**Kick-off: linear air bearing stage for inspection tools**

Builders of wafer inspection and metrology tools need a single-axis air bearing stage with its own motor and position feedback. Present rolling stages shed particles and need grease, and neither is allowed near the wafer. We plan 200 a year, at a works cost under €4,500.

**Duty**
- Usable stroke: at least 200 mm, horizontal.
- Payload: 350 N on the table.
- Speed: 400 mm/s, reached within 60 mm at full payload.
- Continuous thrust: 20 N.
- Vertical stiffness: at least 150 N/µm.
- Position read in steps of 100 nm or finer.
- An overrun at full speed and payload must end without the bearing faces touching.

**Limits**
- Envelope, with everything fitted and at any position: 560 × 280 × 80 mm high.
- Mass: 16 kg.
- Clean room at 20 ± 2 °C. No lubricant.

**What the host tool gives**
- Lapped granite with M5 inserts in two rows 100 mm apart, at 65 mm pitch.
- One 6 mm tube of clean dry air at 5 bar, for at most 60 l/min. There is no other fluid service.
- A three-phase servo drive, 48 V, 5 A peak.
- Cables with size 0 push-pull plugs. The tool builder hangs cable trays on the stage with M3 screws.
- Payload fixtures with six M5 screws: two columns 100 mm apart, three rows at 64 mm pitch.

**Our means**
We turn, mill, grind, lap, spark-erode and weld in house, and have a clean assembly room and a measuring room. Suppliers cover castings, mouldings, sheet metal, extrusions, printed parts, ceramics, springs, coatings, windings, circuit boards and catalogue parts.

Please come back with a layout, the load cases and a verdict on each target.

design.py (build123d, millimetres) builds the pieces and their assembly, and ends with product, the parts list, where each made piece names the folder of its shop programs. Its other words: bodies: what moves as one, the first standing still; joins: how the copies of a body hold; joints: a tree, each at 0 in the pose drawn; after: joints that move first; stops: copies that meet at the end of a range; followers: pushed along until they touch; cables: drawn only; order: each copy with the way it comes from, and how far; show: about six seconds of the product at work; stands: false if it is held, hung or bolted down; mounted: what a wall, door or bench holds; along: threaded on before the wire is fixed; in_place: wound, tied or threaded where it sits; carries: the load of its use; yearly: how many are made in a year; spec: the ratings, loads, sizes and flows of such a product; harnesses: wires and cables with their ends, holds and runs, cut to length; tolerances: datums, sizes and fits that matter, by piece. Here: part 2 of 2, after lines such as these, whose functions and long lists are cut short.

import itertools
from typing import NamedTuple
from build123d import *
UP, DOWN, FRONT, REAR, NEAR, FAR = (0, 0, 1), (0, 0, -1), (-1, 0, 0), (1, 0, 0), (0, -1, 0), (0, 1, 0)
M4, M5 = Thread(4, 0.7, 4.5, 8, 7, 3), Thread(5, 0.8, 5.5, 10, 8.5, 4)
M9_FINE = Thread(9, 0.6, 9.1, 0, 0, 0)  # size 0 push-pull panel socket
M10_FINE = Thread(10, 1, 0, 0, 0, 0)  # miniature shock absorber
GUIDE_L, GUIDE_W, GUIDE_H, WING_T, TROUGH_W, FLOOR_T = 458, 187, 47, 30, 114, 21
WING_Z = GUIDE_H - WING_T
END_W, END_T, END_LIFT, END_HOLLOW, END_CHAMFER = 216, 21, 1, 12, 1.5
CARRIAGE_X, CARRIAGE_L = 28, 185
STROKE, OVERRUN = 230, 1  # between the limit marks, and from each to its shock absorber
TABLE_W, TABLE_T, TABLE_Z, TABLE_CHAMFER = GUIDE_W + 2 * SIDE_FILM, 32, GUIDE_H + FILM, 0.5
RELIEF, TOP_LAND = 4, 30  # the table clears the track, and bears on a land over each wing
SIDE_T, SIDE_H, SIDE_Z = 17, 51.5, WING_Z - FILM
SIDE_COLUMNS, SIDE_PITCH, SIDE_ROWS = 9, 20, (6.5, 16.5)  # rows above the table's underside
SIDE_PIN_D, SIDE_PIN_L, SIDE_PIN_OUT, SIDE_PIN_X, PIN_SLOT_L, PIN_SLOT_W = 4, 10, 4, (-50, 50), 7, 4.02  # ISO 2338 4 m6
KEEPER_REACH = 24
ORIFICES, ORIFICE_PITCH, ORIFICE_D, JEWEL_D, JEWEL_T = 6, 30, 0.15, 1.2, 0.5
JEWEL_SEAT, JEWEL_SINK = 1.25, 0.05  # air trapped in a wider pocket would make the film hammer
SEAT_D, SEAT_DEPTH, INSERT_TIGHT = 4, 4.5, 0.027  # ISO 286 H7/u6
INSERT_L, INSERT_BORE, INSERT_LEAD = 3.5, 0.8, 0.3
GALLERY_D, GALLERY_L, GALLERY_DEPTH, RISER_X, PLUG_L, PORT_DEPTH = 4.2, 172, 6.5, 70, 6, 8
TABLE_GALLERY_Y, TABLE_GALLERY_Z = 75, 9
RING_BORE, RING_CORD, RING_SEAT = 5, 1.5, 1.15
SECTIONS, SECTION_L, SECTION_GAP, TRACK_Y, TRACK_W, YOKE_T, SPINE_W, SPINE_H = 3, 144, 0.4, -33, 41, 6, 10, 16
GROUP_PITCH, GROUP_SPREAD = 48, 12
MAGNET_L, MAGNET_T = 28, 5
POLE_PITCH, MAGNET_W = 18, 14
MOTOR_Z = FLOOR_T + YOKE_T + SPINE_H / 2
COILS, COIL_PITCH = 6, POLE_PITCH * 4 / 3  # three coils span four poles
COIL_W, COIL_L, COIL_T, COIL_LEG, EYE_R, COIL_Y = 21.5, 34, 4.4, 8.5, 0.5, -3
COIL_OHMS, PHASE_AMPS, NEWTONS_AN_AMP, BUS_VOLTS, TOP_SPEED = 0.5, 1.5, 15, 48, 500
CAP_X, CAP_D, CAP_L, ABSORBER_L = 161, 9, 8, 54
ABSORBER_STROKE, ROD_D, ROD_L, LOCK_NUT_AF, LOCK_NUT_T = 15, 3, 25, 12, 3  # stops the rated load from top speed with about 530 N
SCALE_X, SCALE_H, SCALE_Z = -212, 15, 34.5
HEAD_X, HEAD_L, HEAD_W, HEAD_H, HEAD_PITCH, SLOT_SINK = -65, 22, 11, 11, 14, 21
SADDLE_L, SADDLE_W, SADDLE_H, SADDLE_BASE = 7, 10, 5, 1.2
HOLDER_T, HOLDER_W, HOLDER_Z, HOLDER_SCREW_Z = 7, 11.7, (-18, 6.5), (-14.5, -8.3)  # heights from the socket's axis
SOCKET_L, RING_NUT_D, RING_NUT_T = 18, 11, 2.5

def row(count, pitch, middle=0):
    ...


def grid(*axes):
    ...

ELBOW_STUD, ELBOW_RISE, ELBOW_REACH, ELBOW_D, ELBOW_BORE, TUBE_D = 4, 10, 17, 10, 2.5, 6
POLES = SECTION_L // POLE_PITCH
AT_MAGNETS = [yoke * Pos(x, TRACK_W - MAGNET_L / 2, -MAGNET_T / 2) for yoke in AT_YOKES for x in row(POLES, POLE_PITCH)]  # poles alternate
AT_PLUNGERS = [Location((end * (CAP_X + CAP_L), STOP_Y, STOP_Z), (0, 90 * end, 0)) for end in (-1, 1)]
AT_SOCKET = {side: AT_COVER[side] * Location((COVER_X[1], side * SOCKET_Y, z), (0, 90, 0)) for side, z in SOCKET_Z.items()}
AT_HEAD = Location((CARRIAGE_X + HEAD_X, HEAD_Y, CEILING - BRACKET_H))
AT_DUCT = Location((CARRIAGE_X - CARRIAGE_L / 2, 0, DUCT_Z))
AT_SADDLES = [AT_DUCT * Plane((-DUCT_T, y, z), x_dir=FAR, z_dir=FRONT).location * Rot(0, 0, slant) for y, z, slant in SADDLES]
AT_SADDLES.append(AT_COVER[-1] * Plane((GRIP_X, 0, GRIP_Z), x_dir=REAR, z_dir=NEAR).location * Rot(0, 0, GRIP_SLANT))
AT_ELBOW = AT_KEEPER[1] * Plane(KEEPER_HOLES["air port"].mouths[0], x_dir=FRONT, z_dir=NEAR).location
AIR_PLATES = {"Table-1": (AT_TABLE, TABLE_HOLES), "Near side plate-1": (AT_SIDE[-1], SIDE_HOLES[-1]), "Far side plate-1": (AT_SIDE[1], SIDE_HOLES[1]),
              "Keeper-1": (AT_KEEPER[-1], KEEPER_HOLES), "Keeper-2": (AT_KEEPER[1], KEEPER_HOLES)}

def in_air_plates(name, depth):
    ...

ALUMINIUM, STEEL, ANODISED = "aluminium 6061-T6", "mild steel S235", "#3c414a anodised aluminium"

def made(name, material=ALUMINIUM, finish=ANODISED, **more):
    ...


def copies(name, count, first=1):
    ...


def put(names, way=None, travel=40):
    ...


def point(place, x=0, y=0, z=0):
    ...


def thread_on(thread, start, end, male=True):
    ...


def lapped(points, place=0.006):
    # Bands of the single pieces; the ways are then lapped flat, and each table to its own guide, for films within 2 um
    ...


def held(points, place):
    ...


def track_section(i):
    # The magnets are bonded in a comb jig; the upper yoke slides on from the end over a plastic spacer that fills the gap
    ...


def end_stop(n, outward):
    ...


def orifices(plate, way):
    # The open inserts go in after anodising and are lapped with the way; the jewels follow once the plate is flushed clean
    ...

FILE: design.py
def carriage_side(n, plate, inward, outward, screws, gallery_end, port):
    # A side plate hangs on its two pins. Both keeper seats are lapped in one plane, to height from the table's lands, in a trial fit
    keeper = f"Keeper-{n}"
    return [put(copies("Side pin", 2, 2 * n - 1), outward),
            {"group": f"side {n}", "steps": [put(plate), *orifices(plate, inward), put(f"Gallery plug-{n + 2}", REAR), put(f"O-ring-{n}", inward)]},
            put(f"@side {n}", outward), put(screws, outward),
            {"group": f"keeper {n}", "steps": [
                put(keeper), *orifices(keeper, UP), put(f"Gallery plug-{n + 4}", gallery_end), put(port, outward), put(f"O-ring-{n + 2}", UP)]},
            put(f"@keeper {n}", DOWN), put(copies("Keeper screw", SIDE_COLUMNS, SIDE_COLUMNS * (n - 1) + 1), DOWN)]


def wired_socket(n, socket, outward):
    # The socket is soldered in its loose holder, which then goes onto the side plate
    return [{"group": f"socket {n}", "steps": [put(f"Socket holder-{n}"), put(socket, REAR), put(f"Socket nut-{n}", FRONT)]},
            put(f"@socket {n}", outward), put(copies("Holder screw", 2, 2 * n - 1), outward)]


def tie(n):
    place = AT_SADDLES[n - 1]
    return {"tie": f"Tie saddle-{n}", "at": point(place, z=SADDLE_H + 1.7), "along": [round(v, 3) for v in place.x_axis.direction]}


INSERTS = {plate: copies("Orifice insert", ORIFICES * (1 if i else 2), ORIFICES * (i + 1 if i else 0) + 1) for i, plate in enumerate(AIR_PLATES)}
CARRIAGE = {"Table": 1, "Near side plate": 1, "Far side plate": 1, "Keeper": 2, "Near side screw": 18, "Far side screw": 9, "Keeper screw": 18,
            "Side pin": 4, "Orifice insert": 36, "Orifice jewel": 36, "Gallery plug": 7, "O-ring": 4, "Air elbow": 1,
            "Coil bar": 1, "Coil casting": 1, "Coil": 6, "Coil former": 6, "Blade skin": 2, "Coil terminal": 12, "Thermistor": 1,
            "Star board": 1, "Board screw": 3,
            "Stop dog": 1, "Table screw": 8, "Readhead bracket": 1, "Bracket screw": 2, "Readhead": 1, "Readhead screw": 2,
            "Cable duct": 1, "Duct screw": 4, "Tie saddle": 3, "Saddle screw": 3, "Socket holder": 2, "Holder screw": 4,
            "Encoder socket": 1, "Motor socket": 1, "Socket nut": 2, "Near cover": 1, "Far cover": 1, "Cover screw": 6}
SCREWS = {"End": "M5x25", "Yoke": "M3x8", "Track": "M3x30", "Block": "M5x12", "Near side": "M4x20", "Far side": "M4x16",
          "Keeper": "M4x16", "Table": "M4x20", "Board": "M2.5x6", "Bracket": "M2.5x12", "Readhead": "M2.5x16", "Duct": "M2x12", "Saddle": "M2x6",
          "Holder": "M2.5x12", "Cover": "M2.5x16"}  # A2-70; M2 and M2.5 go in with thread lock
SOCKET = {"finish": "chrome", "grams": 6, "threads": thread_on(M9_FINE, [0, 0, 0], [0, 0, -HOLDER_T - RING_NUT_T - 1])}
ABSORBER = f"adjustable miniature shock absorber M10x1 with cap and return spring, stroke {ABSORBER_STROKE}, 8 J"
ENDS = {"front": FRONT, "rear": REAR}
ENCODER_CORES = {"+5V": "brown", "0V": "white", "A+": "red", "A-": "blue", "B+": "yellow", "B-": "green", "Z+": "violet", "Z-": "grey", "LIMIT": "pink",
                 "SCREEN": "black"}  # the screen, like the motor's earth wire, ends on the tag of its socket's shell
LIMITS, TRAVEL = row(2, STROKE, -CARRIAGE_X), row(2, STROKE + 2 * (OVERRUN + ABSORBER_STROKE), -CARRIAGE_X)

product = {
    "name": "Linear air bearing stage",
    "yearly": 200,
    "pieces": {
        **made("Guide"), **made("Front plate"), **made("Rear plate"), **made("Table"), **made("Near side plate"), **made("Far side plate"),
        **made("Keeper"), **made("Coil bar"), **made("Stop dog"), **made("Stop block"), **made("Readhead bracket"),
        **made("Cable duct"), **made("Near cover"), **made("Far cover"),
        **made("Socket holder", finish="nickel"),
        **made("Yoke", STEEL, "nickel"), **made("Spine", STEEL, "nickel"),
        **made("Orifice insert", "brass C360", "brass"),
        **made("Coil", "copper winding", "copper"), **made("Coil terminal", "copper", "tin"),
        **made("Coil casting", "cast epoxy", "black plastic"),
        **made("Blade skin", "G10 laminate", "black plastic"), **made("Coil former", "G10 laminate", "black plastic"),
        **made("Star board", "FR4", "green plastic"),  # solder mask
        **{f"{name} screw": {"bought": f"ISO4762 {size}", "finish": "stainless steel"} for name, size in SCREWS.items()},
        "Gallery plug": {"bought": f"ISO4026 M5x{PLUG_L}", "finish": "stainless steel"},
        "Side pin": {"bought": f"ISO2338 {SIDE_PIN_D}x{SIDE_PIN_L}", "finish": "stainless steel"},
        "Shock absorber": {"bought": ABSORBER, "finish": "blackened steel", "grams": 22,
                           "threads": thread_on(M10_FINE, [0, 0, 0], [0, 0, ABSORBER_L])},
        "Absorber plunger": {"bought": ABSORBER, "finish": "#e6cf7a paint", "grams": 2},  # polyurethane cap on a steel rod
        "Absorber nut": {"bought": f"lock nut M10x1, {LOCK_NUT_AF} across flats", "finish": "blackened steel", "grams": 1,
                         "threads": thread_on(M10_FINE, [0, 0, 0], [0, 0, LOCK_NUT_T], male=False)},
        "Thermistor": {"bought": "glass bead NTC thermistor 10k, radial leads", "finish": "black plastic", "grams": 0.1},
        "O-ring": {"bought": f"ORING {RING_BORE}x{RING_CORD}", "material": "rubber NBR"},
        "Orifice jewel": {"bought": f"ruby orifice jewel {JEWEL_D} x {JEWEL_T}, bore {ORIFICE_D}", "material": "crystal sapphire",
                          "finish": "#a01830 plastic", "grams": 0.002},  # polished ruby
        "Magnet": {"bought": f"block magnet NdFeB N45H {MAGNET_L} x {MAGNET_W} x {MAGNET_T}", "material": "magnet NdFeB", "finish": "nickel", "grams": 15},
        "Scale": {"bought": "encoder scale 20 um with index and limit marks, on elastic adhesive tape", "material": "glass",
                  "finish": "#55524e paint", "grams": 21},  # chromium lines on glass
        "Readhead": {"bought": "optical encoder readhead 5 V 1 W, 50 nm, with cable", "finish": "black paint", "grams": 8},
        "Air elbow": {"bought": "push-in swivel elbow fitting M5 with gasket, for 6 mm tube", "material": "brass", "finish": "nickel", "grams": 7,
                      "threads": thread_on(M5, [0, 0, 0], [0, 0, -ELBOW_STUD])},
        "Encoder socket": {"bought": "push-pull panel socket size 0, 9 pins 2 A and earth tag", **SOCKET},
        "Motor socket": {"bought": "push-pull panel socket size 0, 5 pins 6 A and earth tag", **SOCKET},
        "Socket nut": {"bought": "slotted ring nut M9x0.6", "material": "brass", "finish": "nickel", "grams": 0.6,
                       "threads": thread_on(M9_FINE, [0, 0, 0], [0, 0, -RING_NUT_T], male=False)},
        "Tie saddle": {"bought": "screw-on cable tie saddle for M2", "material": "PA6", "finish": "black plastic", "grams": 0.3},
    },
    "bodies": {"base": ["Guide-1"], "carriage": [copy for name, count in CARRIAGE.items() for copy in copies(name, count)],
               **{f"{end} plunger": [f"Absorber plunger-{n}"] for n, end in enumerate(ENDS, 1)}},
    "joins": [
        *[[insert, plate, "press"] for plate, inserts in INSERTS.items() for insert in inserts],
        *[[insert.replace("insert", "jewel"), insert, "glue"] for inserts in INSERTS.values() for insert in inserts],
        *[[f"Magnet-{i + 1}", f"Yoke-{i // POLES + 1}", "glue"] for i in range(len(AT_MAGNETS))],
        *[[pin, "Table-1", "press"] for pin in copies("Side pin", 4)],
        *[["Coil casting-1", copy, "overmould"] for name in ("Coil", "Coil terminal", "Thermistor", "Blade skin", "Coil bar")
          for copy in copies(name, CARRIAGE[name])],
        *[[f"Coil former-{n}", coil, "glue"] for n, coil in enumerate(copies("Coil", COILS), 1)],
        *[[skin, "Coil bar-1", "glue"] for skin in copies("Blade skin", 2)],
        *[[f"Coil terminal-{i + 1}", f"Coil-{i // 2 + 1}", "solder"] for i in range(2 * COILS)],  # to the wire's two ends
        *[[terminal, "Star board-1", "solder"] for terminal in ["Thermistor-1", *copies("Coil terminal", 2 * COILS)]],
        *[[f"Gallery plug-{n}", plate, "glue"] for n, plate in enumerate(["Table-1", *AIR_PLATES, "Keeper-1"], 1)],  # thread sealant
        ["Scale-1", "Guide-1", "glue"],  # its own elastic adhesive tape, and a spot of epoxy that fixes the index
    ],
    # The travel ends where a shock absorber bottoms; the drive keeps between the limit marks, and only the servo holds a position
    "joints": [{"name": "travel", "type": "slide", "on": "base", "moves": "carriage", "at": [CARRIAGE_X, 0, MOTOR_Z], "axis": REAR, "range": TRAVEL},
               *[{"name": f"{end} absorber", "type": "slide", "on": "base", "moves": f"{end} plunger", "at": point(at), "axis": way,
                  "range": [0, ABSORBER_STROKE]} for (end, way), at in zip(ENDS.items(), AT_PLUNGERS)]],
    "followers": [{"joint": f"{end} absorber", "between": [f"Absorber plunger-{n}", "Stop dog-1"], "toward": -1} for n, end in enumerate(ENDS, 1)],
    "stops": [{"joint": "travel", "at": at, "between": ["Stop dog-1", f"Absorber plunger-{n}"]} for n, at in enumerate(TRAVEL, 1)],
    "harnesses": [
        {"name": "Motor", "after": "Saddle screw-1",
         "ends": {"board": {"board": "Star board-1", "ref": "J1"},
                  "socket": {"on": "Motor socket-1", "by": "solder", "at": point(AT_SOCKET[1], z=-SOCKET_L), "out": FRONT, "row": UP, "pitch": 1.3}},
         "holds": {"t1": tie(1), "t2": tie(2)},
         "runs": [{"via": ["board", 44, point(AT_DUCT, -12, 42, -13), "t1", 47.5, "t2", 70, point(AT_DUCT, -10, 117, -22), "socket"], "cover": "sleeve"}],
         "wires": [["U", "board.4", "socket.1", "AWG24 red PTFE", PHASE_AMPS], ["V", "board.5", "socket.2", "AWG24 white PTFE", PHASE_AMPS],
                   ["W", "board.6", "socket.3", "AWG24 black PTFE", PHASE_AMPS], ["PE", "board.1", "socket.6", "AWG24 green-yellow PTFE"],
                   ["T1", "board.3", "socket.4", "AWG26 blue PTFE", 0.001], ["T2", "board.2", "socket.5", "AWG26 grey PTFE", 0.001]]},
        {"name": "Encoder", "after": "Saddle screw-3",
         "ends": {"head": {"on": "Readhead-1", "by": "lead", "at": point(AT_HEAD, -HEAD_L / 2, 0, -HEAD_H / 2), "out": FRONT},
                  "socket": {"on": "Encoder socket-1", "by": "solder", "at": point(AT_SOCKET[-1], z=-SOCKET_L), "out": FRONT, "row": UP, "pitch": 0.8}},
         "holds": {"t3": {**tie(3), "after": "Holder screw-1"},
                   **{name: {"by": "tape", "on": "Table-1", "at": point(AT_DUCT, -2, y), "along": NEAR} for name, y in (("g1", 0), ("g2", -85))}},
         "runs": [["head", 74, point(AT_DUCT, 0, 45, -20), point(AT_DUCT, -4, 32, -6), "g1", 85, "g2", 69,
                   point(AT_DUCT, -4.5, -116, -8), point(AT_DUCT, -4, -119, -17), "t3", 15.4, "socket"]],
         "cables": [{"kind": "9x0.05 screened encoder cable", "d": 3.3, "from": "head", "to": "socket",
                     "cores": [[net, str(pin), str(pin), colour, 0.2 if pin < 3 else 0.02] for pin, (net, colour) in enumerate(ENCODER_CORES.items(), 1)]}]},
    ],
    "order": [
        put("Guide-1"), put("Scale-1", NEAR, 20),
        *[step for i in range(SECTIONS) for step in track_section(i)],
        {"group": "carriage", "steps": [
            put("Table-1"), *orifices("Table-1", DOWN), put(copies("Gallery plug", 2), REAR),
            {"group": "forcer", "steps": [
                put(copies("Coil former", COILS)), {**put(copies("Coil", COILS)), "in_place": "wound"}, put(copies("Coil terminal", 2 * COILS), FAR),
                put("Blade skin-1", DOWN), put("Thermistor-1", FAR), put("Blade skin-2", UP), put("Coil bar-1", FAR),
                {**put("Coil casting-1"), "in_place": "poured"}, put("Star board-1", FAR), put(copies("Board screw", 3), FAR)]},
            put("@forcer", DOWN), put("Stop dog-1", DOWN), put(copies("Table screw", 8), UP),
            put("Readhead bracket-1", DOWN), put(copies("Bracket screw", 2), UP), put("Readhead-1", DOWN), put(copies("Readhead screw", 2), DOWN),
            *carriage_side(1, "Near side plate-1", FAR, NEAR, copies("Near side screw", 18), REAR, "Gallery plug-7"),
            *carriage_side(2, "Far side plate-1", NEAR, FAR, copies("Far side screw", 9), FRONT, "Air elbow-1"),
            put("Tie saddle-3", NEAR), put("Saddle screw-3", NEAR), *wired_socket(1, "Encoder socket-1", NEAR), *wired_socket(2, "Motor socket-1", FAR),
            put("Cable duct-1", FRONT), put(copies("Duct screw", 4), FRONT), put(copies("Tie saddle", 2), FRONT), put(copies("Saddle screw", 2), FRONT),
            put("Near cover-1", NEAR), put(copies("Cover screw", 4), NEAR), put("Far cover-1", FAR), put(copies("Cover screw", 2, 5), FAR)]},
        put("@carriage", FRONT, 380),  # with the air on
        *end_stop(1, FRONT), *end_stop(2, REAR),
        put("Front plate-1", FRONT), put(copies("End screw", 4), FRONT), put("Rear plate-1", REAR), put(copies("End screw", 4, 5), REAR),
    ],
    "show": [{"move": {"travel": LIMITS[1]}, "seconds": 1.5}, {"move": {"travel": LIMITS[0]}, "seconds": 2.5}, {"move": {"travel": 0}, "seconds": 2}],
    "carries": [{"on": ["Table-1"], "newtons": 400}],
    "tolerances": {
        # Trough floor, yoke, spine, relief and blade keep the blade within 0.3 of the middle of the magnet gap
        "Guide": {"general": "ISO 2768-mK", "datums": [[0, 0, 0], [0, -GUIDE_W / 2, MOTOR_Z]], "features": lapped(
            grid(0, row(2, GUIDE_W), MOTOR_Z) + grid(0, row(2, GUIDE_W - KEEPER_REACH), (WING_Z, GUIDE_H)))
            + held([(0, 0, FLOOR_T), (0, TROUGH_W / 2, SCALE_Z)], 0.04)},
        "Table": {"general": "ISO 2768-mK", "datums": [[0, TABLE_GALLERY_Y, 0], [SIDE_PITCH / 2, -TABLE_W / 2, TABLE_T / 2]], "features": lapped(
            grid(SIDE_PITCH / 2, row(2, TABLE_W), TABLE_T / 2) + grid(0, row(2, 2 * TABLE_GALLERY_Y), 0)) + held([(0, 0, RELIEF)], 0.04)},
        **{plate: {"datums": [(0, 0, WING_T / 2), seat], "features": lapped([(0, 0, WING_T / 2)], 0.003) + lapped([seat], 0.002)}
           for plate, seat in zip(("Near side plate", "Far side plate"), grid(SIDE_PITCH / 2, row(2, SIDE_T), 0))},
        "Yoke": {"datums": [[0, TRACK_W / 2, YOKE_T]], "features": held([(0, TRACK_W / 2, 0)], 0.02)},
        "Spine": {"datums": [[GROUP_PITCH / 2, SPINE_W / 2, 0]], "features": held([(GROUP_PITCH / 2, SPINE_W / 2, SPINE_H)], 0.02)},
        "Coil casting": {"features": held(grid(0, 0, row(2, COIL_T)), 0.1)},
        "Keeper": {"features": lapped([(0, KEEPER_REACH / 2, 0)], 0.003)},
        "Orifice insert": {"features": [{"at": [(SEAT_D + INSERT_TIGHT) / 2, 0, -INSERT_L / 2], "size": "js6", "ra": 0.4}]},
    },
    "stands": False, "mounted": ["Guide-1"],
    "spec": {
        "size": [GUIDE_L + 2 * END_T, None, GUIDE_H + TABLE_T], "volts": BUS_VOLTS, "watts": 25, "bar": 5, "range_c": [18, 22],
        "mates": [["Table-1", "M5"], ["Guide-1", "lapped foot on granite"], ["Air elbow-1", "push-in 6"],
                  ["Motor socket-1", "push-pull size 0"], ["Encoder socket-1", "push-pull size 0"]],
        "grams": 14800, "meets": ["clean dry air"],
        "wetted": ["Guide-1", *AIR_PLATES, *[copy for name in ("Air elbow", "Gallery plug", "O-ring", "Orifice insert", "Orifice jewel")
                                             for copy in copies(name, CARRIAGE[name])]],
        # Thrust without end; three times the current, for a second or two, gives the peak
        "work": [{"drive": "travel", "by": "motor", "out": "travel", "travel": STROKE, "newtons": 22, "rated": NEWTONS_AN_AMP * PHASE_AMPS}],
        "flows": [{"of": "air", "bar": 5, "in": point(AT_ELBOW, ELBOW_REACH - 2, 0, ELBOW_RISE), "out": point(seat, z=-JEWEL_SINK / 2), "bore": ORIFICE_D}
                  for seat in in_air_plates("insert seats", 0)[ORIFICES - 1::ORIFICES]],
    },
}
